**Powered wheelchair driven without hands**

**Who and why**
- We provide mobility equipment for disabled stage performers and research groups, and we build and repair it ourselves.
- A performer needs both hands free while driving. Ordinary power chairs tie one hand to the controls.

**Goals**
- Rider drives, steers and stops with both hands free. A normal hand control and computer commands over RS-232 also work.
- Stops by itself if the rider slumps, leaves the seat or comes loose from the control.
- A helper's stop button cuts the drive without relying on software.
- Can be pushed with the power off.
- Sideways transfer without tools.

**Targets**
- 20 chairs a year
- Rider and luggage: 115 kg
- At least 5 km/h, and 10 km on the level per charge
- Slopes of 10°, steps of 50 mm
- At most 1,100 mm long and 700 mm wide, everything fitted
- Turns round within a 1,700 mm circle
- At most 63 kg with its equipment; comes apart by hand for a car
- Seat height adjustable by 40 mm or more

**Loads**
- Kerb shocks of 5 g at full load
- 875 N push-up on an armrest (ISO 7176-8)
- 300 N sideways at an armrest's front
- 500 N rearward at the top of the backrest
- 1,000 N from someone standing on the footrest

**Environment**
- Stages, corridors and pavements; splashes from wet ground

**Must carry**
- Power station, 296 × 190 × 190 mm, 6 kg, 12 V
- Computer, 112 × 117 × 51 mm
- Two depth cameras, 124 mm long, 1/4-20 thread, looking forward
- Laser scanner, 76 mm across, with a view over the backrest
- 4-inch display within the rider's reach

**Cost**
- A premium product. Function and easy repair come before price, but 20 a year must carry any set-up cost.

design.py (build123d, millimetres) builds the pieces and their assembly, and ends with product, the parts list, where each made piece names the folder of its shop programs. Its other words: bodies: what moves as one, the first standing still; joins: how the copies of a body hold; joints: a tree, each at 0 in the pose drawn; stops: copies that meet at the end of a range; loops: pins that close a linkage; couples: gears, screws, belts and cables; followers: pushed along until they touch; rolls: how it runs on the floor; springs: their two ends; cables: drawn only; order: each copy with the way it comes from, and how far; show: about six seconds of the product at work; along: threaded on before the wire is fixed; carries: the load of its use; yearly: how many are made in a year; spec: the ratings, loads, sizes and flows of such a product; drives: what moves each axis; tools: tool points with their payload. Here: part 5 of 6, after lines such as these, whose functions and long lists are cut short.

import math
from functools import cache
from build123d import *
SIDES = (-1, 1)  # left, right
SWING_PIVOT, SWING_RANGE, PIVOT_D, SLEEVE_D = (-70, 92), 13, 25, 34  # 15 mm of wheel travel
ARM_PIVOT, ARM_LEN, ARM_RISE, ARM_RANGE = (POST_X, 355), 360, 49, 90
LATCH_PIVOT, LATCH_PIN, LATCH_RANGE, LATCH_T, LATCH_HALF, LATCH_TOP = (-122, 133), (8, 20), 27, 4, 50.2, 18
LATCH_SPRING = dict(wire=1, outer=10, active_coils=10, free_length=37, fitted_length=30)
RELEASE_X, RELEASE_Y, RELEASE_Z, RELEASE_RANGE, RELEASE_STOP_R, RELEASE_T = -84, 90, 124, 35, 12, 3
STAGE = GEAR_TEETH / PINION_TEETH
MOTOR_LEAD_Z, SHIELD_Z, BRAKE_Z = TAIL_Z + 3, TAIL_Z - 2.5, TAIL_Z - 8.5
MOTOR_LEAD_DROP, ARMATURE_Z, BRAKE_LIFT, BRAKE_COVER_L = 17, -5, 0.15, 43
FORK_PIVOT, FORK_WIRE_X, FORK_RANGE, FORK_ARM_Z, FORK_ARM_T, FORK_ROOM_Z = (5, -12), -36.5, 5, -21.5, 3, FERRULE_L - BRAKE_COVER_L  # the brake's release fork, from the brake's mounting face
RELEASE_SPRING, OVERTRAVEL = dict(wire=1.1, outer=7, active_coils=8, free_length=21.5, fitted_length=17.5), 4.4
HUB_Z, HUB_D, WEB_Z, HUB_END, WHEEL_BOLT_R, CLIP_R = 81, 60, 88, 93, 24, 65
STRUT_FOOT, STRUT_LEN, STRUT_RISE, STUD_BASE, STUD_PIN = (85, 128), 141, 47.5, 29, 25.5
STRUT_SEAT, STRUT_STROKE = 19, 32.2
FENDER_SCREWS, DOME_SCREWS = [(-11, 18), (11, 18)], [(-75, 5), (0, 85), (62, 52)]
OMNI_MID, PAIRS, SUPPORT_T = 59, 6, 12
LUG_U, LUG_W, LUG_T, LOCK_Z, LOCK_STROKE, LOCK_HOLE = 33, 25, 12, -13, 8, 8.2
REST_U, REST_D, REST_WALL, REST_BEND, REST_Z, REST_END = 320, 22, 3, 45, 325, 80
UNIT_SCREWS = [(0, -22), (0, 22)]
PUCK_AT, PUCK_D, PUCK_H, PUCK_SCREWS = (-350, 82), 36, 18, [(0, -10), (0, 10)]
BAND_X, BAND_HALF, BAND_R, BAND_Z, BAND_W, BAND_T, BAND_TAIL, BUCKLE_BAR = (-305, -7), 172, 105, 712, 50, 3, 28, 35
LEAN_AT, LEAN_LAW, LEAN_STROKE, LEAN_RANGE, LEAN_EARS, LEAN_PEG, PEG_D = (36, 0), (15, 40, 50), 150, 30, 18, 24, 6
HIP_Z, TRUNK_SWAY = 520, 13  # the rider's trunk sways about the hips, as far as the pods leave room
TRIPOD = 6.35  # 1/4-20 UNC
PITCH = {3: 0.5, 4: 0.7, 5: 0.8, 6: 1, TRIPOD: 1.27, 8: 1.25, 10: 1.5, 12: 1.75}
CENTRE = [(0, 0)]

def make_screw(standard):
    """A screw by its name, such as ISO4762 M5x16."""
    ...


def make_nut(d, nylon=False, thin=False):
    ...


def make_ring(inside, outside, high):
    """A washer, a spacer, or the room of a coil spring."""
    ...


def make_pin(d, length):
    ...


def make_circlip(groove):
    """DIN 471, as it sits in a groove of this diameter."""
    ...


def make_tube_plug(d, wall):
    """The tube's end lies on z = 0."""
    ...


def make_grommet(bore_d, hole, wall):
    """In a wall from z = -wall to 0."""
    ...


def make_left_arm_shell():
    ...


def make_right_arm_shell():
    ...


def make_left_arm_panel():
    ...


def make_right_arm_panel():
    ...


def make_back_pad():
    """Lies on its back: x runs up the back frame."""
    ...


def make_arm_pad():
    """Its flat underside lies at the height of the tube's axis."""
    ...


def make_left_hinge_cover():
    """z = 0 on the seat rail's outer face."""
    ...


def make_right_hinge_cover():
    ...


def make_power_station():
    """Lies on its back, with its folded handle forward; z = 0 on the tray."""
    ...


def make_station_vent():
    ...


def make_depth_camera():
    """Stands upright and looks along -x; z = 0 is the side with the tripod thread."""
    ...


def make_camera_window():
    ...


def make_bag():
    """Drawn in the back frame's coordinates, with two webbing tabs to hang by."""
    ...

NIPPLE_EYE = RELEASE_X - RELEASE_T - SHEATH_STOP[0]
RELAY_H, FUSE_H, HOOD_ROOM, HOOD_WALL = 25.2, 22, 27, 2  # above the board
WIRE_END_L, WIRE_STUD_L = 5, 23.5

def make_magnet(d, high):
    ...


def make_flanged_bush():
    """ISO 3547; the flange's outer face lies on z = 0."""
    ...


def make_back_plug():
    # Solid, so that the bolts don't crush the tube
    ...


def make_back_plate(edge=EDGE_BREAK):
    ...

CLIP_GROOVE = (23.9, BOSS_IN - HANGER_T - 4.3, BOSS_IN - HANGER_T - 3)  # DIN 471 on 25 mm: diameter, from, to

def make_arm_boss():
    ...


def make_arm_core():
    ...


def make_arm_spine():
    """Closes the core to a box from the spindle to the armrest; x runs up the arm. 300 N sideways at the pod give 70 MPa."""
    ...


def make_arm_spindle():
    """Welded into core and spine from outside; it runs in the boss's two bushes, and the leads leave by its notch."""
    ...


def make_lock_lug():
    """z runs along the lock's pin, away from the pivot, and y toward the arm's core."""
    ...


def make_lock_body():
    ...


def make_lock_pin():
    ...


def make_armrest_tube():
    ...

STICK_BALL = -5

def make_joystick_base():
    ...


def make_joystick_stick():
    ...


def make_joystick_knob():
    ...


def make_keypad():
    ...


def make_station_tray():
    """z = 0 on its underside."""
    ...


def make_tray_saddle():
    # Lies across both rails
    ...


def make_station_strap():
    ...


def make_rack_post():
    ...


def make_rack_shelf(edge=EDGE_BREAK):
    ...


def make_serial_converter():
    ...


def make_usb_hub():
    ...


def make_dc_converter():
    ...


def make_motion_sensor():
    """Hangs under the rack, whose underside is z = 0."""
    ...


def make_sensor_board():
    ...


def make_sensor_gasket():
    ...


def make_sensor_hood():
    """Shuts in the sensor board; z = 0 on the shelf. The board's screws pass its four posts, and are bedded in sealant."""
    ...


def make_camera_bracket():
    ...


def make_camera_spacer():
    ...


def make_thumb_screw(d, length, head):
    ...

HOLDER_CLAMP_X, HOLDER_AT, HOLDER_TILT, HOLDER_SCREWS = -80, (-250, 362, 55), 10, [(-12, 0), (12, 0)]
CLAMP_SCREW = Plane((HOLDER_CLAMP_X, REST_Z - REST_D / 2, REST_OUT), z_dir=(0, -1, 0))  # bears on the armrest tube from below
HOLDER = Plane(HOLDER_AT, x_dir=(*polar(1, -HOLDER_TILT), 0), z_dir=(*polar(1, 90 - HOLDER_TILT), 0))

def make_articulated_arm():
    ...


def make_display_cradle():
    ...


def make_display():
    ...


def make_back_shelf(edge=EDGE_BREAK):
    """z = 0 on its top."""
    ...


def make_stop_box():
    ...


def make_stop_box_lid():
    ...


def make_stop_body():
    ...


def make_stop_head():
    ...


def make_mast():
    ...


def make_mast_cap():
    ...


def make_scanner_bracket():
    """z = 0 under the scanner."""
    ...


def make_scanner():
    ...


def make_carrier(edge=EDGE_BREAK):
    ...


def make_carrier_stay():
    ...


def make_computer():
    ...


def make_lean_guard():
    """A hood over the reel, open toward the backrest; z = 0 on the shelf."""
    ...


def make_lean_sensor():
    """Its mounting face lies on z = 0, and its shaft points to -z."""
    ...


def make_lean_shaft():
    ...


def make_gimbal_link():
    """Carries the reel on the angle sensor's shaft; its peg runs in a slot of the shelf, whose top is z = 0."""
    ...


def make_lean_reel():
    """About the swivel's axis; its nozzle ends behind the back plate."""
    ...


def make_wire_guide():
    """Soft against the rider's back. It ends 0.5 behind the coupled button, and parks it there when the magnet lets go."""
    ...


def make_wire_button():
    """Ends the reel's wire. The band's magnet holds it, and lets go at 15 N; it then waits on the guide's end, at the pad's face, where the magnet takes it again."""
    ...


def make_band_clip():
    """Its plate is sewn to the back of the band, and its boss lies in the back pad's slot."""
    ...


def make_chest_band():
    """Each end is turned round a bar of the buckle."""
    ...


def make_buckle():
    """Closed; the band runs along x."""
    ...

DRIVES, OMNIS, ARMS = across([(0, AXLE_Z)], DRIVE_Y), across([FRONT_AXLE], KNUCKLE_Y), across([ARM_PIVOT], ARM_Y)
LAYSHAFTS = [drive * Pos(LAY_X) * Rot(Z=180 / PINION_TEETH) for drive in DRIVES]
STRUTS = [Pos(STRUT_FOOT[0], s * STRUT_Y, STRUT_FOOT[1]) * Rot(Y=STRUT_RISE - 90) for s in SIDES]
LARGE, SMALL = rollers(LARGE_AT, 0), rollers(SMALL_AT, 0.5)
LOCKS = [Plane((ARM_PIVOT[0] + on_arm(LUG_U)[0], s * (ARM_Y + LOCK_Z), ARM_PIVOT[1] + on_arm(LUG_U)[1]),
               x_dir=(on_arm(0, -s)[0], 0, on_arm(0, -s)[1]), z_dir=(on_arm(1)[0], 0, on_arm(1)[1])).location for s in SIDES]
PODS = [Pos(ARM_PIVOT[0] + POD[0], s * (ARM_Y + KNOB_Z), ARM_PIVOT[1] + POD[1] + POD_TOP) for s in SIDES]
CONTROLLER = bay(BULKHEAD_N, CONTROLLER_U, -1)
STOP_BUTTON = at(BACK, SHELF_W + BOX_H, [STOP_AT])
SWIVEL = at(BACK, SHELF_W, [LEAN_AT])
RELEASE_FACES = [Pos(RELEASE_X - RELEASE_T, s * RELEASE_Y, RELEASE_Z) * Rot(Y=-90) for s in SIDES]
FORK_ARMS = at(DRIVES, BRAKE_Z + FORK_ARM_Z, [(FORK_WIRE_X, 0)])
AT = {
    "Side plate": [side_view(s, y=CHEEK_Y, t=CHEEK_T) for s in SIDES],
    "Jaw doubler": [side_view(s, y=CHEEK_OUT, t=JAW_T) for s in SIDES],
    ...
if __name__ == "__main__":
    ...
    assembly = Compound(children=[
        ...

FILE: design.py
        *[place * make_screw("ISO4762 M6x40") for place in AT["Back bolt"]],  # Back bolt
        *[place * make_nut(6, nylon=True) for place in AT["Back nut"]],  # Back nut
        *[place * make_back_plug() for place in AT["Back plug"]],  # Back plug
        *[place * make_back_plate() for place in AT["Back plate"]],  # Back plate
        *[place * make_screw("TAPPING 4.2x9.5") for place in AT["Back plate screw"]],  # Back plate screw
        *[place * make_back_pad() for place in AT["Back pad"]],  # Back pad
        *[place * make_left_hinge_cover() for place in AT["Left hinge cover"]],  # Left hinge cover
        *[place * make_right_hinge_cover() for place in AT["Right hinge cover"]],  # Right hinge cover
        *[place * make_screw("TAPPING 4.2x13") for place in AT["Hinge cover screw"]],  # Hinge cover screw
        *[place * make_arm_boss() for place in AT["Arm boss"]],  # Arm boss
        *[place * make_flanged_bush() for place in AT["Arm bush"]],  # Arm bush
        *[place * make_screw("ISO4762 M6x16") for place in AT["Boss screw"]],  # Boss screw
        *[place * make_pin(8, 20) for place in AT["Arm stop"]],  # Arm stop
        *[place * make_arm_core() for place in AT["Arm core"]],  # Arm core
        *[place * make_arm_spine() for place in AT["Arm spine"]],  # Arm spine
        *[place * make_arm_spindle() for place in AT["Arm spindle"]],  # Arm spindle
        *[place * make_lock_lug() for place in AT["Lock lug"]],  # Lock lug
        *[place * make_nut(12, thin=True) for place in AT["Lock nut"]],  # Lock nut
        *[place * make_lock_body() for place in AT["Lock body"]],  # Lock body
        *[place * make_lock_pin() for place in AT["Lock pin"]],  # Lock pin
        *[place * make_ring(25.2, 35, 1) for place in AT["Arm wave washer"]],  # Arm wave washer
        *[place * make_ring(25, 35, 2) for place in AT["Arm washer"]],  # Arm washer
        *[place * make_circlip(CLIP_GROOVE[0]) for place in AT["Arm circlip"]],  # Arm circlip
        *[place * make_tube_plug(REST_D, REST_WALL) for place in AT["Armrest plug"]],  # Armrest plug
        *[place * make_armrest_tube() for place in AT["Armrest tube"]],  # Armrest tube
        *[place * make_arm_pad() for place in AT["Arm pad"]],  # Arm pad
        *[place * make_left_arm_shell() for place in AT["Left arm shell"]],  # Left arm shell
        *[place * make_right_arm_shell() for place in AT["Right arm shell"]],  # Right arm shell
        *[place * make_left_arm_panel() for place in AT["Left arm panel"]],  # Left arm panel
        *[place * make_right_arm_panel() for place in AT["Right arm panel"]],  # Right arm panel
        *[place * make_screw("TAPPING 4.2x19") for place in AT["Panel screw"]],  # Panel screw
        *[place * make_keypad() for place in AT["Keypad"]],  # Keypad
        *[place * make_joystick_base() for place in AT["Joystick base"]],  # Joystick base
        *[place * make_joystick_stick() for place in AT["Joystick stick"]],  # Joystick stick
        *[place * make_joystick_knob() for place in AT["Joystick knob"]],  # Joystick knob
        *[place * make_screw("TAPPING 2.9x9.5") for place in AT["Control screw"]],  # Control screw
        *[place * make_station_tray() for place in AT["Station tray"]],  # Station tray
        *[place * make_screw("ISO7380 M5x8") for place in AT["Tray screw"]],  # Tray screw
        *[place * make_tray_saddle() for place in AT["Tray saddle"]],  # Tray saddle
        *[place * make_power_station() for place in AT["Power station"]],  # Power station
        *[place * make_station_vent() for place in AT["Station vent"]],  # Station vent
        *[place * make_station_strap() for place in AT["Station strap"]],  # Station strap
        *[place * make_screw("TAPPING 4.2x9.5") for place in AT["Strap screw"]],  # Strap screw
        *[place * make_ring(4.3, 12, 1) for place in AT["Strap washer"]],  # Strap washer
        *[place * make_rack_post() for place in AT["Rack post"]],  # Rack post
        *[place * make_screw("ISO7380 M5x50") for place in AT["Rack bolt"]],  # Rack bolt
        *[place * make_nut(5, nylon=True) for place in AT["Rack nut"]],  # Rack nut
        *[place * make_ring(5.3, 10, 20) for place in AT["Rack sleeve"]],  # Rack sleeve
        *[place * make_rack_shelf() for place in AT["Rack shelf"]],  # Rack shelf
        *[place * make_screw("ISO7380 M5x16") for place in AT["Profile screw"]],  # Profile screw
        *[place * make_serial_converter() for place in AT["Serial converter"]],  # Serial converter
        *[place * make_usb_hub() for place in AT["USB hub"]],  # USB hub
        *[place * make_dc_converter() for place in AT["DC converter"]],  # DC converter
        *[place * make_motion_sensor() for place in AT["Motion sensor"]],  # Motion sensor
        *[place * make_screw("ISO7380 M4x8") for place in AT["Unit screw"]],  # Unit screw
        *[place * make_sensor_board() for place in AT["Sensor board"]],  # Sensor board
        *[place * make_sensor_gasket() for place in AT["Sensor gasket"]],  # Sensor gasket
        *[place * make_sensor_hood() for place in AT["Sensor hood"]],  # Sensor hood
        *[place * make_grommet(3, 6, HOOD_WALL) for place in AT["Sensor grommet"]],  # Sensor grommet
        *[place * make_screw("ISO4762 M3x30") for place in AT["Sensor board screw"]],  # Sensor board screw
        *[place * make_nut(3, nylon=True) for place in AT["Sensor board nut"]],  # Sensor board nut
        *[place * make_camera_bracket() for place in AT["Camera bracket"]],  # Camera bracket
        *[place * make_camera_spacer() for place in AT["Camera spacer"]],  # Camera spacer
        *[place * make_screw("ISO7380 M5x16") for place in AT["Bracket screw"]],  # Bracket screw
        *[place * make_depth_camera() for place in AT["Depth camera"]],  # Depth camera
        *[place * make_camera_window() for place in AT["Camera window"]],  # Camera window
        *[place * make_thumb_screw(TRIPOD, 25, 24) for place in AT["Camera screw"]],  # Camera screw
        *[place * make_articulated_arm() for place in AT["Articulated arm"]],  # Articulated arm
        *[place * make_screw("ISO4762 M5x16") for place in AT["Clamp screw"]],  # Clamp screw
        *[place * make_display_cradle() for place in AT["Display cradle"]],  # Display cradle
        *[place * make_screw("ISO10642 M4x12") for place in AT["Cradle screw"]],  # Cradle screw
        *[place * make_display() for place in AT["Display"]],  # Display
        *[place * make_back_shelf() for place in AT["Back shelf"]],  # Back shelf
        *[place * make_screw("TAPPING 4.2x13") for place in AT["Shelf screw"]],  # Shelf screw
        *[place * make_stop_box() for place in AT["Stop box"]],  # Stop box
        *[place * make_screw("TAPPING 4.2x13") for place in AT["Stop box screw"]],  # Stop box screw
        *[place * make_stop_box_lid() for place in AT["Stop box lid"]],  # Stop box lid
        *[place * make_screw("TAPPING 2.9x9.5") for place in AT["Lid screw"]],  # Lid screw
        *[place * make_stop_body() for place in AT["Stop button body"]],  # Stop button body
        *[place * make_stop_head() for place in AT["Stop button head"]],  # Stop button head
        *[place * make_ring(22, 29, 6) for place in AT["Stop button nut"]],  # Stop button nut
        *[place * make_mast() for place in AT["Mast"]],  # Mast
        *[place * make_mast_cap() for place in AT["Mast cap"]],  # Mast cap
        *[place * make_scanner_bracket() for place in AT["Scanner bracket"]],  # Scanner bracket
        *[place * make_screw("ISO7380 M5x35") for place in AT["Mast bolt"]],  # Mast bolt
        *[place * make_nut(5, nylon=True) for place in AT["Mast nut"]],  # Mast nut
        *[place * make_scanner() for place in AT["Scanner"]],  # Scanner
        *[place * make_screw("ISO7380 M4x16") for place in AT["Scanner screw"]],  # Scanner screw
        *[place * make_carrier() for place in AT["Carrier"]],  # Carrier
        *[place * make_carrier_stay() for place in AT["Carrier stay"]],  # Carrier stay
        *[place * make_screw("ISO7380 M5x12") for place in AT["Stay screw"]],  # Stay screw
        *[place * make_computer() for place in AT["Computer"]],  # Computer
        *[place * make_bag() for place in AT["Bag"]],  # Bag
        *[place * make_screw("TAPPING 4.2x9.5") for place in AT["Bag screw"]],  # Bag screw
        *[place * make_lean_guard() for place in AT["Lean guard"]],  # Lean guard
        *[place * make_screw("TAPPING 4.2x13") for place in AT["Guard screw"]],  # Guard screw
        *[place * make_lean_sensor() for place in AT["Lean sensor"]],  # Lean sensor
        *[place * make_lean_shaft() for place in AT["Lean shaft"]],  # Lean shaft
        *[place * make_screw("ISO7380 M4x6") for place in AT["Lean sensor screw"]],  # Lean sensor screw
        *[place * make_gimbal_link() for place in AT["Gimbal link"]],  # Gimbal link
        *[place * make_lean_reel() for place in AT["Lean reel"]],  # Lean reel
        *[place * make_wire_guide() for place in AT["Wire guide"]],  # Wire guide
        *[place * make_wire_button() for place in AT["Wire button"]],  # Wire button
        *[place * make_screw("TAPPING 2.9x9.5") for place in AT["Reel screw"]],  # Reel screw
        *[place * make_band_clip() for place in AT["Band clip"]],  # Band clip
        *[place * make_magnet(10, 3) for place in AT["Clip magnet"]],  # Clip magnet
        *[place * make_chest_band() for place in AT["Chest band"]],  # Chest band
        *[place * make_buckle() for place in AT["Buckle"]],  # Buckle
    ])


# ======== The product

FRAME = ("structural steel S355", "black paint")
BLACKENED, CHROMED = ("structural steel S355", "blackened steel"), ("structural steel S355", "chrome")
GEARING, NICKELLED, PLATED = ("alloy steel 42CrMo4", "steel"), ("steel C45", "nickel"), ("alloy steel 42CrMo4", "zinc steel")
ALLOY, BLACK_ALLOY, EXTRUDED = ("aluminium 6061-T6", "aluminium"), ("aluminium 6061-T6", "black anodised"), ("aluminium 6063-T6", "black anodised")
BRASS, HARD_CHROMED = ("brass C360", "brass"), ("alloy steel 42CrMo4", "chrome")
SHEET, GREY_SHEET, BARE_SHEET = ("aluminium 5052-H32", "black paint"), ("aluminium 5052-H32", "#30363f paint"), ("aluminium 5052-H32", "aluminium")
COVER, GLOSS, RED, ACETAL = ("PA12", "#1f2023 plastic"), ("PA12", "#101216 plastic"), ("PA12", "red plastic"), ("acetal (POM)", "black plastic")
RUBBER, GASKET, SPONGE = ("rubber NR", "#3a3c3f rubber"), ("rubber NBR", "black rubber"), ("foam", "black rubber")
WIRE, COIL = ("stainless spring steel 301", "steel"), ("spring steel", "#35333d paint")
FOAM, WEBBING, LAMINATE = ("foam", "#1b1c1f fabric"), ("fabric", "#17191c fabric"), ("FR4", "blue plastic")

MOTOR = "frameless brushless motor 70 x 18, bore 40, 1.25 N m, peak 3.5 N m, 24 V winding, 22 A, with thermistor"
BRAKE = "spring-applied holding brake 2.5 N m, 24 V, bore 8, 56 x 29, with hand release fork and release switch"
DAMPER = "oil damper for a coil spring, stroke 35, 1.2 kN s/m, with bushed eye 12, rebound buffer and rod end M8"
BUSH = "flanged composite bush ISO 3547 25 x 28 x 21.5"
DRY_BUSH, SHIM = "flanged composite bush ISO 3547 10 x 12 x 9, flange 18, PTFE on bronze", "shim washer DIN 988 10 x 16 x 0.5"
LOCK = "spring-loaded indexing plunger M12, hardened pin 8, stroke 8, with pull knob"
JOYSTICK = "two-axis Hall joystick, spring-centred, two opposed outputs an axis, 3.3 V"
ANGLE_SENSOR = "absolute magnetic angle sensor with ball bearings and centring spring, 5 V"
WIRE_SENSOR = "draw-wire position sensor, 250 mm, with return spring 4 N, 5 V"
STOP = "one-piece emergency stop switch for a 22 mm hole, latching, two break contacts, 24 V 3 A"
STATION = "portable power station 500 Wh, 12 V 10 A output, with protection board and thermistor"
CAMERA = "stereo depth camera, 124 mm, USB 3"
HANDS = ("left", "right")
X, Y, Z = Vector(1, 0, 0), Vector(0, 1, 0), Vector(0, 0, 1)


def made(folder, material, finish, **more):
    return {"folder": folder, "material": material, "finish": finish, **more}


def unit(name, material, finish, grams, **more):
    return {"bought": name, "material": material, "finish": finish, "grams": grams, **more}


def xyz(vector):
    return [round(v, 5) for v in vector]


def threads(d, z0, z1, points=CENTRE, plane=Plane.XY, male=False):
    return [{"male": male, "d": d, "pitch": PITCH.get(d, 1.5), "from": xyz(plane.from_local_coords((*p, z0))), "to": xyz(plane.from_local_coords((*p, z1)))} for p in points]


def every(*names):
    return [f"{name}-{k + 1}" for name in names for k in range(len(AT[name]))]


def share(k, *names, among=2):
    """The copies that belong to the k-th of some like sets: 0 is the left side."""
    return [copy for name in names for copy in every(name)[k * len(AT[name]) // among:(k + 1) * len(AT[name]) // among]]


def place_of(copy):
    name, _, number = copy.rpartition("-")
    return AT[name][int(number) - 1]


def point(place, x=0, y=0, z=0):
    return xyz((place * Pos(x, y, z)).position)


def way(place, x=0, y=0, z=1):
    return (place * Pos(x, y, z)).position - place.position


PIECES = {
    "Side plate": made("side_plate", *FRAME),
    "Jaw doubler": made("jaw_doubler", *FRAME),
    "Bulkhead": made("bulkhead", *FRAME),
    "Socket saddle": made("socket_saddle", *FRAME),
    "Post socket": made("post_socket", *FRAME),
    "Plain lug": made("plain_lug", *FRAME),
    "Tapped lug": made("tapped_lug", *FRAME),
    "Pinch bolt": {"bought": "ISO4762 M8x30"},
    "Pivot shaft": made("pivot_shaft", *PLATED),
    "Spring stud": made("spring_stud", *FRAME),
    "Nose plate": made("nose_plate", *FRAME),
    "Release tab": made("release_tab", *FRAME),
    "Release lever": made("release_lever", *BLACKENED),
    "Release grip": made("release_grip", *RED),
    "Release washer": unit("three nested disc spring washers DIN 2093 B14 on a shim of 0.5, free height 2.4", "spring steel", "blackened steel", 1.8),
    "Release screw": unit("shoulder screw DIN 923 M5 x 5", "mild steel S235", "blackened steel", 4, threads=threads(5, 0, -7, male=True)),
    "Release nipple": unit("knurled press-in screw nipple 5 x 8.5, M3, for a wire of 1.2", "brass C360", "brass", 1.4, threads=threads(3, 1.2, NIPPLE_EYE)),
    "Nipple screw": {"bought": "ISO4026 M3x5"},
    "Sheath bush": unit("ribbed end ferrule with a floor, for a Bowden sheath of 2.5", "PA6-GF30", "black plastic", 0.1),
    "Release stop": {"bought": "ISO2338 4x8"},
    "Latch lever": made("latch_lever", *FRAME),
    "Latch rest": unit("half-length taper grooved pin ISO 8745 6 x 26", "free-cutting steel 11SMnPb30", "zinc steel", 5.7),
    "Latch pin": unit("half-length taper grooved pin ISO 8745 8 x 20", "free-cutting steel 11SMnPb30", "zinc steel", 7.8),
    "Latch spring": made("latch_spring", *WIRE),
    "Spring peg": {"bought": "ISO4762 M4x6"},
    "Height bolt": {"bought": "ISO4762 M8x120"},
    "Height nut": {"bought": "ISO4032 M8"},
    "Seat post": made("seat_post", *CHROMED),
    "Tip bracket": made("tip_bracket", *FRAME),
    "Tip tie": made("tip_tie", *FRAME),
    "Tip roller": made("tip_roller", *ACETAL),
    "Tip axle": unit("shoulder screw ISO 7379 10 x 20, M8, 12.9", "alloy steel 42CrMo4", "blackened steel", 26.6, threads=threads(8, 0, -13, male=True)),
    "Tip nut": {"bought": "ISO4035 M8"},
    "Left column cover": made("left_column_cover", *COVER),
    "Right column cover": made("right_column_cover", *COVER),
    "Column cover screw": {"bought": "ISO7380 M5x10"},
    "Service hatch": made("service_hatch", *SHEET),
    "Hatch screw": {"bought": "TAPPING 3.5x13"},
    "Plate grommet": unit("open grommet, bore 36, for a hole of 40 in 5 mm", "rubber", "black rubber", 3),
    "Trunk grommet": unit("open grommet, bore 6.4, for a hole of 10 in 3 mm", "rubber", "black rubber", 0.5),
    "Battery dock": made("battery_dock", *COVER),
    "Dock screw": {"bought": "ISO10642 M4x6"},
    "Battery": unit("lithium-ion battery pack 25.3 V 10.5 Ah, 30 A, with protection board, thermistor and charging socket", "PC-ABS V0", "#1f2023 plastic", 2700),
    "Battery connector": unit("float-mount blade connector for the pack, 4 poles, 40 A, keyed", "PBT-GF30 V0", "black plastic", 18),
    "Connector spacer": unit("steel distance sleeve 4.2 x 6 x 5.2", "mild steel S235", "zinc steel", 0.6),
    "Connector washer": unit("large washer ISO 7093 M4 x 12", "mild steel S235", "blackened steel", 1),
    "Connector screw": {"bought": "ISO7380 M4x10"},
    "Heat spreader": made("heat_spreader", *ALLOY),
    "Thermal pad": unit("ceramic-filled thermal gap pad, 3 W/m K, 28 x 76 x 5", "silicone", "grey rubber", 30),
    "Controller board": made("controller_board", *LAMINATE),
    "Board spacer": unit("aluminium spacer M3 x 4, plain", "aluminium 6061-T6", "aluminium", 0.2),
    "Board screw": {"bought": "ISO7380 M3x10"},
    "Controller gasket": made("controller_gasket", *GASKET),
    "Controller cover": made("controller_cover", *COVER),
    "Plug seal": made("plug_seal", *SPONGE),
    "Hood screw": {"bought": "ISO7380 M3x8"},
    "Controller screw": {"bought": "ISO7380 M4x14"},
    "Gear case": made("gear_case", *ALLOY),
    "Case cap": made("case_cap", *BARE_SHEET),
    "Case gasket": made("case_gasket", *GASKET),
    "Gear lid": made("gear_lid", *ALLOY),
    "Case dowel": {"bought": "ISO2338 4x12"},
    "Motor dowel": {"bought": "ISO2338 3x8"},
    "Drive bolt": {"bought": "ISO4762 M6x35"},
    "Bearing retainer": made("bearing_retainer", *BLACKENED),
    "Retainer screw": {"bought": "ISO10642 M3x8"},
    "Output shaft": made("output_shaft", *GEARING),
    "Output gear": made("output_gear", *GEARING),
    "Output bearing inner": {"bought": "BEARING 6005"},
    "Output bearing outer": {"bought": "BEARING 6005"},
    "Output spacer": made("output_spacer", *ALLOY),
    "Shaft seal": unit("rotary shaft seal 30 x 40 x 7, type A, nbr", "rubber", "black rubber", 9),
    "Gear key": unit("parallel key DIN 6885 A 6 x 6 x 14", "steel C45", "steel", 3.6),
    "Gear circlip": unit("shaft circlip DIN 471 22 x 1.2, groove 21 x 1.3", "spring steel", "blackened steel", 1.5, flexible=True),
    "Brake key": unit("parallel key DIN 6885 A 2 x 2 x 8", "steel C45", "steel", 0.3),
    "Layshaft": made("layshaft", *GEARING),
    "First gear": made("first_gear", *GEARING),
    "Layshaft bearing inner": {"bought": "BEARING 608"},
    "Layshaft bearing outer": {"bought": "BEARING 608"},
    "Case bearing inner": {"bought": "BEARING 6000"},
    "Case bearing outer": {"bought": "BEARING 6000"},
    "Motor housing": made("motor_housing", *BLACK_ALLOY),
    "Lead sleeve": unit("cable sealing sleeve, bore 6.5, for a hole of 8", "rubber", "black rubber", 0.2),
    "Thermistor bush": unit("silicone lead-through bush, bore 1.8, 8.5 long, for a hole of 4.3", "silicone", "black rubber", 0.1),
    "End shield": made("end_shield", *NICKELLED),
    "Motor shaft": made("motor_shaft", *GEARING),
    "Rotor hub": made("rotor_hub", *ALLOY),
    "Tie bolt": {"bought": "ISO4762 M4x50"},
    "Stator": unit(MOTOR, "copper", "copper", 274),
    "Rotor": unit(MOTOR, "mild steel S235", "nickel", 113),
    "Pinion bearing inner": {"bought": "BEARING 6000"},
    "Pinion bearing outer": {"bought": "BEARING 6000"},
    "Tail bearing inner": {"bought": "BEARING 608"},
    "Tail bearing outer": {"bought": "BEARING 608"},
    "Brake body": unit(BRAKE, "mild steel S235", "zinc steel", 254),
    "Brake armature": unit(BRAKE, "mild steel S235", "steel", 51),
    "Brake fork": unit(BRAKE, "mild steel S235", "zinc steel", 20),
    "Wire end": unit("swaged stud terminal M3 for a wire of 1.2", "stainless steel 304", "steel", 2, threads=threads(3, FORK_ARM_T + 6, WIRE_STUD_L, male=True)),
    "Release spring": made("release_spring", *WIRE),
    "Wire end washer": {"bought": "ISO7089 M3"},
    "Wire end nut": {"bought": "ISO4032 M3"},
    "Brake disc": unit(BRAKE, "aluminium 6061-T6", "blackened steel", 25),
    "Encoder": unit("on-axis magnetic encoder module with stray field rejection, 12 bit, 3.3 V", "FR4", "green plastic", 8),
    "Encoder spacer": unit("aluminium spacer M3 x 5, plain", "aluminium 6061-T6", "aluminium", 0.3),
    "Encoder magnet": unit("encoder magnet 6 x 2.5, diametrically magnetised, NdFeB N35SH", "neodymium", "nickel", 0.5),
    "Magnet holder": made("magnet_holder", *BRASS),
    "Brake screw": {"bought": "ISO4762 M3x40"},
    "Brake cover": made("brake_cover", *COVER),
    "Brake gasket": made("brake_gasket", *GASKET),
    "Brake grommet": unit("sealing grommet for a lead of 6, for a hole of 9 in 3 mm", "rubber", "black rubber", 0.5),
    "Brake cover screw": {"bought": "ISO7380 M3x8"},
    "Rim": made("rim", *ALLOY),
    "Rim ring": made("rim_ring", *ALLOY),
    "Ring screw": {"bought": "ISO7380 M4x12"},
    "Tyre": unit("soft foam-cored tyre 265 x 48, with lugs 8 deep", "rubber", "#3a3c3f rubber", 900),
    "Wheel bolt": {"bought": "ISO4762 M6x12"},
    "Shaft washer": unit("penny washer M8 x 30", "mild steel S235", "zinc steel", 8),
    "Shaft screw": {"bought": "ISO7380 M8x16"},
    "Rear wheel cover": made("rear_wheel_cover", *GLOSS),
    "Left rear fender": made("left_rear_fender", *COVER),
    "Right rear fender": made("right_rear_fender", *COVER),
    "Fender washer": unit("large washer ISO 7093 M6 x 18", "mild steel S235", "blackened steel", 3),
    "Rear fender screw": {"bought": "ISO7380 M6x16"},
    "Swing plate": made("swing_plate", *FRAME),
    "Swing sleeve": made("swing_sleeve", *FRAME),
    "Swing stud": made("swing_stud", *FRAME),
    "Swing bush": unit(BUSH, "phosphor bronze", "bronze", 24),
    "Strut barrel": unit(DAMPER, "aluminium 6061-T6", "black anodised", 85),
    "Strut head": made("strut_head", *BLACK_ALLOY),
    "Strut bush": unit("wrapped composite bush ISO 3547 12 x 14 x 20", "phosphor bronze", "bronze", 6),
    "Bump stop": made("bump_stop", *RUBBER),
    "Road spring": made("road_spring", *COIL),
    "Strut rod": unit(DAMPER, "hardened shaft steel", "chrome", 55, threads=threads(8, 0, -13, male=True)),
    "Strut washer": unit("large washer ISO 7093 M6 x 18", "mild steel S235", "blackened steel", 3),
    "Strut screw": {"bought": "ISO7380 M6x12"},
    "Left rail": made("left_rail", *FRAME),
    "Right rail": made("right_rail", *FRAME),
    "Rail gusset": made("rail_gusset", *FRAME),
    "Apron": made("apron", *FRAME),
    "Rear bar": made("rear_bar", *FRAME),
    "Latch bar": made("latch_bar", *FRAME),
    "Bar collar": made("bar_collar", *FRAME),
    "Frame plug": unit("ribbed plug for round tube 28 x 5", "LDPE", "black plastic", 3),
    "Bar cap": unit("end cap for 20 mm bar", "LDPE", "black plastic", 3),
    "Cross plate": made("cross_plate", *FRAME),
    "Knuckle": made("knuckle", *FRAME, threads=threads(12, -4, -22) + threads(5, 0, -11, FENDER_SCREWS)),
    "Axle beam": made("axle_beam", *FRAME),
    "Deck bearer": made("deck_bearer", *FRAME),
    "Deck hoop": made("deck_hoop", *FRAME),
    "Foot deck": made("foot_deck", *COVER),
    "Deck screw": {"bought": "TAPPING 4.2x16"},
    "Left front fender": made("left_front_fender", *COVER),
    "Right front fender": made("right_front_fender", *COVER),
    "Left dome": made("left_dome", *COVER),
    "Right dome": made("right_dome", *COVER),
    "Front fender screw": {"bought": "ISO7380 M5x12"},
    "Dome screw": {"bought": "TAPPING 3.5x13"},
    "Stub axle": made("stub_axle", *PLATED, threads=threads(12, -19, -4, male=True) + threads(10, 75, 88, male=True)),
    "Omni hub": made("omni_hub", *BLACK_ALLOY),
    "Hub bearing inner": {"bought": "BEARING 6002"},
    "Hub bearing outer": {"bought": "BEARING 6002"},
    "Hub spacer": made("hub_spacer", *ALLOY),
    "Hub washer": {"bought": "ISO7089 M10"},
    "Hub nut": {"bought": "ISO7040 M10"},
    "Omni cover": made("omni_cover", *GLOSS),
    "Centre cap": made("centre_cap", *ALLOY),
    "Roller support": made("roller_support", *PLATED),
    "Support screw": {"bought": "ISO4762 M5x20"},
    "Large core": made("large_core", *BLACK_ALLOY),
    "Large tread": made("large_tread", *RUBBER),
    "Large axle": made("large_axle", *HARD_CHROMED),
    "Large bush": unit(DRY_BUSH, "phosphor bronze", "bronze", 3.4),
    "Large shim": unit(SHIM, "stainless steel 304", "steel", 0.5),
    "Small core": made("small_core", *BLACK_ALLOY),
    "Small tread": made("small_tread", *RUBBER),
    "Small axle": made("small_axle", *HARD_CHROMED),
    "Small bush": unit(DRY_BUSH, "phosphor bronze", "bronze", 3.4),
    "Small shim": unit(SHIM, "stainless steel 304", "steel", 0.5),
    "Axle screw": {"bought": "ISO4762 M3x10"},
    "Left seat rail": made("left_seat_rail", *FRAME),
    "Right seat rail": made("right_seat_rail", *FRAME),
    "Cross tube": made("cross_tube", *FRAME),
    "End tube": made("end_tube", *FRAME),
    "Rail plug": unit("ribbed tube plug 40 x 20", "LDPE", "black plastic", 5),
    "Seat socket": made("seat_socket", *FRAME),
    "Seat pin": unit("spring pin ISO 8752 8 x 50", "spring steel", "oiled spring steel", 11.2),
    "Socket plate": made("socket_plate", *FRAME),
    "Seat lever": unit("adjustable clamping lever M8 x 30, 63 long", "zinc", "black paint", 78, threads=threads(8, 0, -30, male=True)),
    "Seat connector": unit("keyed bayonet panel socket M20 with its plug, 16 poles, 30 V 3 A", "PA6-GF30", "black plastic", 38, threads=threads(20, 0, 13, male=True)),
    "Seat connector nut": unit("ribbed ring nut M20 x 1.5", "PA6-GF30", "black plastic", 3, threads=threads(20, 0, 5)),
    "Arm hanger": made("arm_hanger", *FRAME),
    "Back hinge plate": made("back_hinge_plate", *FRAME),
    "Seat pan": made("seat_pan", *SHEET),
    "Pan screw": {"bought": "TAPPING 4.2x9.5"},
    "Seat switch": unit("self-adhesive seat occupancy mat, closes at 150 N, 5 V", "PET", "grey plastic", 13),
    "Lap belt": unit("lap belt 38 mm wide, with push-button buckle and eyelets for M8", *WEBBING, 200),
    "Belt sleeve": unit("steel distance sleeve 8.4 x 14 x 20", "mild steel S235", "zinc steel", 15.5),
    "Belt bolt": {"bought": "ISO4762 M8x35"},
    "Belt nut": {"bought": "ISO7040 M8"},
    "Cushion": made("cushion", *FOAM),
    "Back frame": made("back_frame", *FRAME),
    "Back bolt": {"bought": "ISO4762 M6x40"},
    "Back nut": {"bought": "ISO7040 M6"},
    "Back plug": made("back_plug", *BLACK_ALLOY),
    "Back plate": made("back_plate", *SHEET),
    "Back plate screw": {"bought": "TAPPING 4.2x9.5"},
    "Back pad": made("back_pad", *FOAM),
    "Left hinge cover": made("left_hinge_cover", *COVER),
    "Right hinge cover": made("right_hinge_cover", *COVER),
    "Hinge cover screw": {"bought": "TAPPING 4.2x13"},
    "Arm boss": made("arm_boss", *BLACK_ALLOY),
    "Arm bush": unit(BUSH, "phosphor bronze", "bronze", 24),
    "Boss screw": {"bought": "ISO4762 M6x16"},
    "Arm stop": {"bought": "ISO2338 8x20"},
    "Arm core": made("arm_core", *FRAME),
    "Arm spine": made("arm_spine", *FRAME),
    "Arm spindle": made("arm_spindle", *FRAME),
    "Lock lug": made("lock_lug", *FRAME),
    "Lock nut": {"bought": "ISO4035 M12"},
    "Lock body": unit(LOCK, "mild steel S235", "blackened steel", 20, threads=threads(12, 24, 0, male=True)),
    "Lock pin": unit(LOCK, "steel C45", "blackened steel", 15),
    "Arm wave washer": unit("wave spring washer 25 x 35, free height 2.5", "spring steel", "blackened steel", 2),
    "Arm washer": unit("support washer DIN 988 25 x 35 x 2", "spring steel", "blackened steel", 7),
    "Arm circlip": unit("shaft circlip DIN 471 25 x 1.2, groove 23.9 x 1.3", "spring steel", "blackened steel", 1.8, flexible=True),
    "Armrest plug": unit("ribbed plug for round tube 22 x 3", "LDPE", "black plastic", 1),
    "Armrest tube": made("armrest_tube", *FRAME),
    "Arm pad": made("arm_pad", *FOAM),
    "Left arm shell": made("left_arm_shell", *COVER),
    "Right arm shell": made("right_arm_shell", *COVER),
    "Left arm panel": made("left_arm_panel", *GLOSS),
    "Right arm panel": made("right_arm_panel", *GLOSS),

    "Panel screw": {"bought": "TAPPING 4.2x19"},
    "Keypad": unit("sealed keypad with power switch, speed key and charge display, 3.3 V", "PC", "black plastic", 15),
    "Joystick base": unit(JOYSTICK, "PA6-GF30", "black plastic", 18),
    "Joystick stick": unit(JOYSTICK, "stainless steel 304", "steel", 8),
    "Joystick knob": made("joystick_knob", *COVER),
    "Control screw": {"bought": "TAPPING 2.9x9.5"},
    "Station tray": made("station_tray", *GREY_SHEET),
    "Tray screw": {"bought": "ISO7380 M5x8"},
    "Tray saddle": made("tray_saddle", *COVER),
    "Power station": unit(STATION, "PC-ABS V0", "#24252a plastic", 5900),
    "Station vent": unit(STATION, "PC-ABS V0", "#f0503c plastic", 50),
    "Station strap": made("station_strap", *WEBBING),
    "Strap screw": {"bought": "TAPPING 4.2x9.5"},
    "Strap washer": unit("large washer ISO 7093 M4 x 12", "mild steel S235", "blackened steel", 1),
    "Rack post": made("rack_post", *EXTRUDED),
    "Rack bolt": {"bought": "ISO7380 M5x50"},
    "Rack nut": {"bought": "ISO7040 M5"},
    "Rack sleeve": unit("steel distance sleeve 5.3 x 10 x 20", "mild steel S235", "zinc steel", 9),
    "Rack shelf": made("rack_shelf", *SHEET),
    "Profile screw": {"bought": "ISO7380 M5x16"},
    "Serial converter": unit("isolated USB to RS-232 converter, 5 V", "ABS", "#2c3440 plastic", 160, threads=threads(4, 0, 7, UNIT_SCREWS)),
    "USB hub": unit("powered USB 3 hub, 7 ports, 5 V 5 A", "ABS", "black plastic", 140, threads=threads(4, 0, 7, UNIT_SCREWS)),
    "DC converter": unit("DC converter 12 V to 5 V, 5 A, fused", "aluminium A380", "black paint", 150, threads=threads(4, 0, 7, UNIT_SCREWS)),
    "Motion sensor": unit("inertial sensor in a round case, USB, 5 V", "aluminium 6061-T6", "aluminium", 30, threads=threads(4, 0, -7, PUCK_SCREWS)),
    "Unit screw": {"bought": "ISO7380 M4x8"},
    "Sensor board": made("sensor_board", *LAMINATE),
    "Sensor gasket": made("sensor_gasket", *GASKET),
    "Sensor hood": made("sensor_hood", *COVER),
    "Sensor grommet": unit("sealing grommet for a lead of 3, for a hole of 6 in 2 mm", "rubber", "black rubber", 0.2),
    "Sensor board screw": {"bought": "ISO4762 M3x30"},
    "Sensor board nut": {"bought": "ISO10511 M3"},
    "Camera bracket": made("camera_bracket", *BLACK_ALLOY),
    "Camera spacer": made("camera_spacer", *BLACK_ALLOY),
    "Bracket screw": {"bought": "ISO7380 M5x16"},
    "Depth camera": unit(CAMERA, "aluminium 6063-T6", "aluminium", 110, threads=threads(TRIPOD, 0, 8)),
    "Camera window": unit(CAMERA, "acrylic", "black plastic", 6),
    "Camera screw": unit("camera thumb screw 1/4-20 x 25", "mild steel S235", "blackened steel", 22, threads=threads(TRIPOD, 0, -25, male=True)),
    "Articulated arm": unit("articulated friction arm, 11 inch, with tube clamp", "aluminium 6061-T6", "#303236 paint", 380, threads=threads(4, 0, -8, HOLDER_SCREWS, HOLDER) + threads(5, 15, 0, plane=CLAMP_SCREW)),
    "Clamp screw": {"bought": "ISO4762 M5x16"},
    "Display cradle": made("display_cradle", *COVER),
    "Cradle screw": {"bought": "ISO10642 M4x12"},
    "Display": unit("USB touch display, 4 inch, 5 V", "PC", "black plastic", 130),
    "Back shelf": made("back_shelf", *SHEET),
    "Shelf screw": {"bought": "TAPPING 4.2x13"},
    "Stop box": made("stop_box", *COVER),
    "Stop box screw": {"bought": "TAPPING 4.2x13"},
    "Stop box lid": made("stop_box_lid", *COVER),
    "Lid screw": {"bought": "TAPPING 2.9x9.5"},
    "Stop button body": unit(STOP, "PA6", "chrome", 42, threads=threads(22, 0, -13, male=True)),
    "Stop button head": unit(STOP, "PA6", "red plastic", 14),
    "Stop button nut": unit("panel nut M22 x 1.5", "PA6", "grey plastic", 4, threads=threads(22, 0, 6)),
    "Mast": made("mast", *EXTRUDED),
    "Mast cap": unit("end cap for slotted profile 20 x 20", "PA6", "light grey plastic", 2),
    "Scanner bracket": made("scanner_bracket", *COVER),
    "Mast bolt": {"bought": "ISO7380 M5x35"},
    "Mast nut": {"bought": "ISO7040 M5"},
    "Scanner": unit("360 degree laser scanner, USB, 5 V", "PC", "black plastic", 190, threads=threads(4, 0, 7, UNIT_SCREWS)),
    "Scanner screw": {"bought": "ISO7380 M4x16"},
    "Carrier": made("carrier", *SHEET),
    "Carrier stay": made("carrier_stay", *BLACK_ALLOY),
    "Stay screw": {"bought": "ISO7380 M5x12"},
    "Computer": unit("small computer, 12 V 60 W", "ABS", "black plastic", 600, threads=threads(4, 0, 7, UNIT_SCREWS)),
    "Bag": unit("wheelchair bag, 8 litres, nylon cloth", "fabric", "#1b1f28 fabric", 450),
    "Bag screw": {"bought": "TAPPING 4.2x9.5"},
    "Lean guard": made("lean_guard", *COVER),
    "Guard screw": {"bought": "TAPPING 4.2x13"},
    "Lean sensor": unit(ANGLE_SENSOR, "PBT-GF30", "black plastic", 20),
    "Lean shaft": unit(ANGLE_SENSOR, "stainless steel 304", "steel", 8),
    "Lean sensor screw": {"bought": "ISO7380 M4x6"},
    "Gimbal link": made("gimbal_link", *COVER),
    "Lean reel": unit(WIRE_SENSOR, "PBT-GF30", "black plastic", 45),
    "Wire guide": unit("polyurethane hose 6 x 4, cut to length", "TPE", "black rubber", 1),
    "Wire button": unit("magnetic end button for a draw wire", "stainless steel 430", "steel", 4.5),
    "Reel screw": {"bought": "TAPPING 2.9x9.5"},
    "Band clip": made("band_clip", *COVER),
    "Clip magnet": {"bought": "MAGNET 10x3"},
    "Chest band": made("chest_band", *WEBBING),
    "Buckle": unit("side-release buckle with round bars, for a padded band of 50 mm", "acetal (POM)", "black plastic", 23),
}

ROLLER_COUNT = 2 * PAIRS
ROLLERS = [(size, k, place) for size, places in (("Large", LARGE), ("Small", SMALL)) for k, place in enumerate(places)]
BODIES = {"chassis": every("Side plate")}
JOINTS, JOINS, STOPS, LOOPS, COUPLES, FOLLOWERS, SPRINGS = [], [], [], [], [], [], []


def joint(name, on, copies, where, axis, kind="hinge", **more):
    BODIES[name] = copies
    JOINTS.append({"name": name, "type": kind, "on": on, "moves": name, "at": where, "axis": xyz(axis), **more})


def join(how, these, those):
    """Joins copies in pairs; the shorter list is shared out evenly."""
    count = max(len(these), len(those))
    JOINS.extend([these[k * len(these) // count], those[k * len(those) // count], how] for k in range(count))


def both(name, value):
    return {f"{hand} {name}": value for hand in HANDS}


def stop(name, value, *between):
    STOPS.append({"joint": name, "at": value, "between": list(between)})


for k, hand in enumerate(HANDS):
    n, Hand, swing = k + 1, hand.title(), f"{hand} suspension"
    joint(swing, "chassis", share(
        k, "Swing plate", "Swing sleeve", "Swing stud", "Swing bush", "Gear case", "Case cap", "Case gasket", "Gear lid", "Case dowel", "Motor dowel", "Drive bolt", "Bearing retainer", "Retainer screw",
        "Output bearing outer", "Shaft seal", "Layshaft bearing outer", "Case bearing outer", "Motor housing", "End shield", "Tie bolt", "Stator", "Pinion bearing outer", "Tail bearing outer",
        "Brake body", "Encoder", "Encoder spacer", "Brake screw", "Brake cover", "Brake gasket", "Brake grommet", "Lead sleeve", "Thermistor bush", "Brake cover screw", "Fender washer", "Rear fender screw")
        + [f"{Hand} rear fender-1", f"Sheath bush-{n + 2}", f"Strut washer-{n + 2}", f"Strut screw-{n + 2}"], point(AT["Swing sleeve"][k]), -Y,
        range=[0, SWING_RANGE], holds_by="load")  # the wheel's load moves it against the road spring
    joint(f"{hand} wheel", swing, share(k, "Output shaft", "Output gear", "Output bearing inner", "Output spacer", "Gear key", "Gear circlip", "Rim", "Rim ring", "Ring screw", "Tyre", "Wheel bolt", "Rear wheel cover"),
          point(DRIVES[k], z=WEB_Z), -Y)
    joint(f"{hand} layshaft", swing, share(k, "Layshaft", "First gear", "Layshaft bearing inner", "Case bearing inner"), point(LAYSHAFTS[k]), -Y)
    joint(f"{hand} rotor", swing, share(k, "Motor shaft", "Rotor hub", "Rotor", "Pinion bearing inner", "Tail bearing inner", "Brake key", "Brake disc", "Magnet holder", "Encoder magnet"), point(DRIVES[k]), -Y)
    COUPLES += [{"follows": f"{hand} layshaft", "drive": f"{hand} wheel", "ratio": -STAGE, "between": share(k, "Layshaft", "Output gear")},
                {"follows": f"{hand} rotor", "drive": f"{hand} layshaft", "ratio": -STAGE, "between": share(k, "Motor shaft", "First gear")}]

    joint(f"{hand} strut", swing, share(k, "Strut barrel", "Road spring"), point(STRUTS[k]), -Y)
    joint(f"{hand} strut stroke", f"{hand} strut", share(k, "Strut head", "Strut bush", "Strut rod", "Bump stop"), point(STRUTS[k]), -way(STRUTS[k]), "slide", range=[0, STRUT_STROKE])
    LOOPS.append({"between": [f"{hand} strut stroke", "chassis"], "at": point(STRUTS[k], z=STRUT_LEN), "axis": xyz(Y)})
    SPRINGS.append({"copy": f"Road spring-{n}", "from": [f"{hand} strut", point(STRUTS[k], z=STRUT_SEAT)], "to": [f"{hand} strut stroke", point(STRUTS[k], z=STRUT_LEN - STRUT_SEAT)]})
    stop(swing, 0, *share(k, "Strut rod", "Strut barrel"))
    stop(swing, SWING_RANGE, *share(k, "Bump stop", "Strut barrel"))

    joint(f"{hand} release", "chassis", share(k, "Release lever", "Release grip", "Release nipple", "Nipple screw"), point(RELEASE_FACES[k]), X * SIDES[k], range=[0, RELEASE_RANGE], holds_by=share(k, "Release washer", "Release lever"))
    joint(f"{hand} armature", swing, share(k, "Brake armature"), point(DRIVES[k], z=BRAKE_Z), -way(DRIVES[k]), "slide", range=[0, BRAKE_LIFT])
    joint(f"{hand} brake fork", swing, share(k, "Brake fork", "Release spring"), point(AT["Brake fork"][k], FORK_PIVOT[0], 0, FORK_PIVOT[1]), way(DRIVES[k], 0, -1, 0), range=[0, FORK_RANGE])
    joint(f"{hand} overtravel", f"{hand} brake fork", share(k, "Wire end", "Wire end washer", "Wire end nut"), point(FORK_ARMS[k]), -way(FORK_ARMS[k]), "slide", range=[0, OVERTRAVEL], holds_by="load")
    SPRINGS.append({"copy": f"Release spring-{n}", "from": [f"{hand} brake fork", point(FORK_ARMS[k])], "to": [f"{hand} overtravel", point(AT["Wire end washer"][k])]})
    stop(f"{hand} overtravel", 0, *share(k, "Wire end", "Brake fork"))
    COUPLES.append({"follows": f"{hand} brake fork", "drive": f"{hand} release", "ratio": FORK_RANGE / RELEASE_RANGE, "cable": True})
    FOLLOWERS.append({"joint": f"{hand} armature", "between": share(k, "Brake armature", "Brake fork"), "toward": -1})

    joint(f"{hand} hub", "chassis", share(k, "Omni hub", "Hub bearing outer", "Omni cover", "Centre cap", "Roller support", "Support screw", "Large axle", "Large shim",
                                         "Small axle", "Small shim", "Axle screw"), point(OMNIS[k], z=OMNI_MID), -Y)
    carried = every("Joystick base") if k else every("Keypad", "Articulated arm", "Clamp screw", "Display cradle", "Cradle screw", "Display")
    joint(f"{hand} arm", "chassis", share(k, "Arm core", "Arm spine", "Arm spindle", "Arm washer", "Arm circlip", "Lock lug", "Lock nut", "Lock body", "Armrest tube", "Armrest plug", "Arm pad", "Panel screw", "Control screw", "Camera bracket", "Camera spacer", "Bracket screw", "Depth camera", "Camera window", "Camera screw")
          + every(f"{Hand} arm shell", f"{Hand} arm panel") + carried, point(ARMS[k]), Y, range=[0, ARM_RANGE], after={f"{hand} arm lock": LOCK_STROKE},
          holds_by=share(k, "Lock pin", "Arm boss"))
    joint(f"{hand} arm lock", f"{hand} arm", share(k, "Lock pin"), point(LOCKS[k]), way(LOCKS[k]), "slide", range=[0, LOCK_STROKE], holds_by=share(k, "Lock body", "Lock pin"))
    for end in (0, 1):
        stop(f"{hand} arm", end * ARM_RANGE, f"Arm core-{n}", f"Arm stop-{2 * n}")
        stop(f"{hand} release", end * RELEASE_RANGE, *share(k, "Release lever", "Release stop"))
    SPRINGS.append({"copy": f"Latch spring-{n}", "from": ["chassis", point(AT["Latch spring"][k])], "to": ["base latch", point(AT["Latch spring"][k], z=LATCH_SPRING["fitted_length"])]})

for size, k, place in ROLLERS:
    joint(f"{size.lower()} roller {k + 1}", f"{HANDS[k // PAIRS]} hub", share(k, f"{size} core", f"{size} tread", f"{size} bush", among=ROLLER_COUNT), point(place), way(place))

# The front base, the seat and the battery come off for transport, and the post has three heights; all count as chassis here
joint("base latch", "chassis", every("Latch lever"), point(AT["Latch lever"][0]), Y, range=[0, LATCH_RANGE])
stop("base latch", 0, "Latch lever-1", "Latch bar-1")
stop("base latch", LATCH_RANGE, "Latch lever-1", "Nose plate-1")
joint("joystick", "right arm", every("Joystick stick", "Joystick knob"), point(PODS[1], z=STICK_BALL), Z, "ball", range={"tilt": [-12, 12], "lean": [-12, 12], "turn": [-5, 5]},
      holds_by=every("Joystick base", "Joystick stick"))
joint("stop button", "chassis", every("Stop button head"), point(STOP_BUTTON[0]), -way(STOP_BUTTON[0]), "slide", range=[0, 5], holds_by=every("Stop button body", "Stop button head"))
joint("lean", "chassis", every("Chest band", "Buckle", "Band clip", "Clip magnet", "Wire button"), [BAND_X[1], 0, HIP_Z], -X, "turn-slide",
      range={"slide": [0, LEAN_STROKE], "turn": [-TRUNK_SWAY, TRUNK_SWAY]}, after={"lean.slide": LEAN_LAW[1]}, loose=True)
joint("lean sideways", "chassis", every("Lean shaft", "Gimbal link", "Lean reel", "Wire guide", "Reel screw"), point(SWIVEL[0]), -way(SWIVEL[0]),
      range=[-LEAN_RANGE, LEAN_RANGE], holds_by=every("Lean sensor", "Lean shaft"))
for end in (-LEAN_RANGE, LEAN_RANGE):
    stop("lean sideways", end, "Gimbal link-1", "Back shelf-1")

RAILS, SEAT_RAILS = every("Left rail", "Right rail"), every("Left seat rail", "Right seat rail")
for copy in every("Bulkhead", "Socket saddle", "Nose plate"):
    join("weld", [copy], every("Side plate"))
for copy in every("Rear bar", "Cross plate"):
    join("weld", [copy], RAILS)
for copy in every("Rear bar", "Latch bar", "Apron"):
    join("weld", [copy], every("Rail gusset"))
for copy in every("Cross tube", "End tube"):
    join("weld", [copy], SEAT_RAILS)
for copy in every("Seat socket", "Socket plate"):
    join("weld", [copy], every("Cross tube"))
join("weld", every("Bar collar"), 2 * every("Rear bar", "Latch bar"))
join("weld", every("Knuckle"), RAILS)
join("weld", every("Rail gusset"), RAILS)
join("weld", every("Plain lug", "Tapped lug"), 2 * every("Post socket", "Seat socket"))
join("clamp", every("Post socket", "Seat socket"), every("Seat post"))
join("weld", every("Arm hanger"), SEAT_RAILS)
join("weld", every("Back hinge plate"), SEAT_RAILS)
for how, pairs in {
    "weld": [("Post socket", "Socket saddle"), ("Jaw doubler", "Side plate"), ("Release tab", "Jaw doubler"), ("Tip bracket", "Side plate"), ("Tip tie", "Tip bracket"), ("Spring stud", "Side plate"),
             ("Swing stud", "Swing plate"), ("Swing sleeve", "Swing plate"), ("Knuckle", "Axle beam"), ("Deck hoop", "Axle beam"),
             ("Deck hoop", "Deck bearer"), ("Seat socket", "Socket plate"), ("Armrest tube", "Arm core"), ("Lock lug", "Arm core"),
             ("Arm spindle", "Arm core"), ("Arm spine", "Arm core"), ("Arm spine", "Arm spindle"), ("Armrest tube", "Arm spine")],
    "press": [("Release stop", "Release tab"), ("Release nipple", "Release lever"),
              ("Case dowel", "Gear case"), ("Motor dowel", "Gear lid"), ("Output gear", "Output shaft"), ("Output bearing inner", "Output shaft"), ("Shaft seal", "Gear case"),
              ("First gear", "Layshaft"), ("Layshaft bearing inner", "Layshaft"), ("Case bearing inner", "Layshaft"), ("Rotor hub", "Motor shaft"), ("Pinion bearing inner", "Motor shaft"), ("Tail bearing inner", "Motor shaft"),
              ("Latch rest", "Jaw doubler"), ("Latch pin", "Jaw doubler"), ("Seat pin", "Seat socket"), ("Tyre", "Rim"), ("Swing bush", "Swing sleeve"), ("Strut bush", "Strut head"), ("Bump stop", "Strut rod"), ("Bar cap", "Rear bar"),
              ("Hub bearing outer", "Omni hub"), ("Centre cap", "Omni hub"), ("Large bush", "Large core"), ("Small bush", "Small core"),
              ("Arm stop", "Arm boss"), ("Mast cap", "Mast"), ("Arm bush", "Arm boss"), ("Armrest plug", "Armrest tube"), ("Wire guide", "Lean reel")],
    "glue": [("Pivot shaft", "Side plate"), ("Case cap", "Gear case"), ("Lead sleeve", "Motor housing"), ("Thermistor bush", "End shield"), ("Stator", "Motor housing"), ("Rotor", "Rotor hub"), ("Magnet holder", "Motor shaft"),
             ("Encoder magnet", "Magnet holder"), ("Cushion", "Seat pan"), ("Back pad", "Back plate"), ("Arm pad", "Armrest tube"),
             ("Large axle", "Roller support"), ("Thermal pad", "Heat spreader"), ("Lean shaft", "Gimbal link"), ("Clip magnet", "Band clip"), ("Seat switch", "Seat pan"), ("Release grip", "Release lever"), ("Joystick knob", "Joystick stick")],
    "overmould": [("Large tread", "Large core"), ("Small tread", "Small core")],
    "snap": [("Battery", "Battery dock"), ("Rear wheel cover", "Rim"), ("Display", "Display cradle")],
    "sew": [("Chest band", "Band clip")],
    "magnet": [("Clip magnet", "Wire button")],
    "rests": [("Power station", "Station tray")],
}.items():
    for first, second in pairs:
        join(how, every(first), every(second))
join("press", every("Sheath bush"), every("Side plate", "Brake cover"))
join("press", every("Rail plug"), SEAT_RAILS)
join("press", every("Frame plug"), RAILS)


# ---- Order of assembly

def put(copies, comes_from=None, travel=60):
    step = {"put": [copies] if isinstance(copies, str) else list(copies)}
    return [step if comes_from is None else {**step, "from": xyz(comes_from), "travel": travel}]


def moved(copy, *moves):
    return [{"put": [copy], "path": [xyz(move) for move in moves]}]


def drive_in(copies, travel=60):
    """Screws, nuts and washers come along their own axes; those that come the same way share a step."""
    steps = {}
    for copy in copies:
        steps.setdefault(tuple(xyz(way(place_of(copy)))), []).append(copy)
    return [step for axis, some in steps.items() for step in put(some, axis, travel)]


def in_turn(copies, comes_from, travel=60):
    return [step for copy in copies for step in put(copy, comes_from, travel)]


def bearing(name, number, comes_from, travel=60):
    return put([f"{name} inner-{number}", f"{name} outer-{number}"], comes_from, travel)


def group(name, *steps):
    return [{"group": name, "steps": [step for some in steps for step in some]}]


def chassis_steps():
    front, up = way(CONTROLLER[0]), way(CONTROLLER[0], 1, 0, 0)
    return [
        put("Side plate-1"), in_turn(every("Bulkhead", "Socket saddle", "Nose plate"), Y), put("Post socket-1", -X), put(["Plain lug-1", "Tapped lug-1"], -X), put("Side plate-2", Y),
        put(["Jaw doubler-1", "Tip bracket-1"], -Y), put(["Jaw doubler-2", "Tip bracket-2"], Y), put("Tip tie-1", Z),
        drive_in(every("Spring stud")), put("Release tab-1", -Y), put("Release tab-2", Y), put("Pivot shaft-1", Y, 260),
        put(every("Release stop"), -X, 20), put("Sheath bush-1", Y, 10), put("Sheath bush-2", -Y, 10), put(every("Release lever"), -X, 30), put(every("Release nipple"), -X, 20), drive_in(every("Nipple screw"), 20),
        drive_in(every("Release washer")), drive_in(every("Release screw")), put("Release grip-1", -Y), put("Release grip-2", Y),
        put("Battery connector-1", front, 40), in_turn(every("Connector spacer", "Connector washer", "Connector screw"), front, 30),
        group("controller", put("Heat spreader-1"), put("Thermal pad-1", front), put(every("Board spacer")[:6], front), put("Controller board-1", front),
              drive_in(every("Board screw")), in_turn(every("Plug seal", "Controller gasket", "Controller cover"), front), drive_in(every("Hood screw"))),
        # battery and seat leads are plugged while the frame is open
        moved("@controller", front * 5, up * -280), drive_in(every("Controller screw"), 75),
        put("Battery dock-1", -front, 100), drive_in(every("Dock screw")), drive_in(every("Spring peg"), 20), put(every("Latch spring"), Z, 30),
        put("Seat post-1", Z, 140), drive_in(every("Pinch bolt"), 32), put("Plate grommet-1", -Y), put("Plate grommet-2", Y),
        group("latch frame", put("Latch bar-1"), in_turn(["Bar collar-2", "Rail gusset-1"], -Y), in_turn(["Bar collar-4", "Rail gusset-2"], Y), put("Apron-1", -Z)),
        group("front frame", put("Axle beam-1"), put(every("Knuckle"), Z), put("Deck hoop-1", Z), put(every("Deck bearer"), -Z), put(RAILS, X), put("@latch frame", -Z),
              put(every("Bar collar")[::2], Z), put("Rear bar-1", Y, 260), put("Cross plate-1", Z), drive_in(every("Bar cap", "Frame plug")), put("Foot deck-1", Z), drive_in(every("Deck screw"))),
        put("@front frame", -X, 120), moved("Latch lever-1", X * -6.5, Z * 34, X * -130), drive_in(every("Latch rest", "Latch pin"), 30), drive_in(every("Height bolt"), 130), drive_in(every("Height nut")),
        put("Left column cover-1", -Y, 170), put("Right column cover-1", Y, 170), drive_in(every("Column cover screw")), put("Trunk grommet-1", Z),
        drive_in(every("Tip roller")), drive_in(every("Tip axle")), drive_in(every("Tip nut"), 20)]


def drive_steps(k):
    hand, n, out, strut = HANDS[k], k + 1, Y * SIDES[k], way(STRUTS[k])
    own = lambda *names: share(k, *names)
    return [
        group(f"{hand} rotor shaft", put(own("Motor shaft")), bearing("Pinion bearing", n, -out, 80), in_turn(own("Rotor hub", "Rotor"), -out, 80), bearing("Tail bearing", n, -out),
              put(own("Brake key"), X, 10), in_turn(own("Magnet holder", "Encoder magnet"), -out)),
        group(f"{hand} brake", put(own("Brake armature", "Brake body", "Brake fork")), put(own("Wire end"), -out), in_turn(own("Release spring", "Wire end washer", "Wire end nut"), out)),
        group(f"{hand} motor", put(own("Motor housing")), put(own("Stator"), -out), drive_in(own("Lead sleeve"), 10), put(f"@{hand} rotor shaft", -out), in_turn(own("End shield", "Thermistor bush", "Brake disc"), -out),
              put(f"@{hand} brake", -out), put(own("Encoder spacer"), -out), put(own("Encoder"), -out), drive_in(own("Brake screw")),
              in_turn([*own("Brake gasket", "Brake cover"), f"Sheath bush-{n + 2}"], -out), drive_in(own("Brake grommet"), 10), drive_in(own("Brake cover screw"))),
        group(f"{hand} lay gears", put(own("Layshaft")), put(own("First gear"), -out), bearing("Layshaft bearing", n, -out)),
        group(f"{hand} gearbox", put(own("Gear case")), put(own("Case dowel"), -out), bearing("Output bearing", 2 * n, -out, 80), put(own("Output spacer"), -out, 80), bearing("Output bearing", 2 * n - 1, -out),
              put(own("Bearing retainer"), -out), drive_in(own("Retainer screw")), in_turn(own("Shaft seal", "Output shaft"), out, 80), moved(f"Gear key-{n}", X * 5, out * -40),
              bearing("Case bearing", n, -out), in_turn(own("Output gear", "Gear circlip"), -out), put(f"@{hand} lay gears", -out), put(own("Case cap"), out),
              in_turn(own("Case gasket", "Gear lid", "Motor dowel"), -out), put(f"@{hand} motor", -out), drive_in(own("Tie bolt"))),
        group(f"{hand} spring strut", put(own("Strut barrel", "Strut rod")), in_turn(own("Bump stop", "Road spring", "Strut head"), strut, 110), put(own("Strut bush"), out, 30)),
        group(f"{hand} swing arm", put(own("Swing plate")), in_turn(own("Swing sleeve", "Swing stud"), -out), drive_in(own("Swing bush")),
              put(f"@{hand} gearbox", out, 100), drive_in(own("Drive bolt"), 40), put(f"@{hand} spring strut", -out), in_turn([f"Strut washer-{n + 2}", f"Strut screw-{n + 2}"], -out)),
        put(f"@{hand} swing arm", out, 120), in_turn([*own("Shaft washer", "Shaft screw"), f"Strut washer-{n}", f"Strut screw-{n}"], out, 30),
        put(f"{hand.title()} rear fender-1", out, 200), drive_in(own("Fender washer")), drive_in(own("Rear fender screw")),
        group(f"{hand} rear wheel", put(own("Rim")), in_turn(own("Tyre", "Rim ring"), -out), drive_in(own("Ring screw"))),
        put(f"@{hand} rear wheel", out), drive_in(own("Wheel bolt")), put(own("Rear wheel cover"), out)]
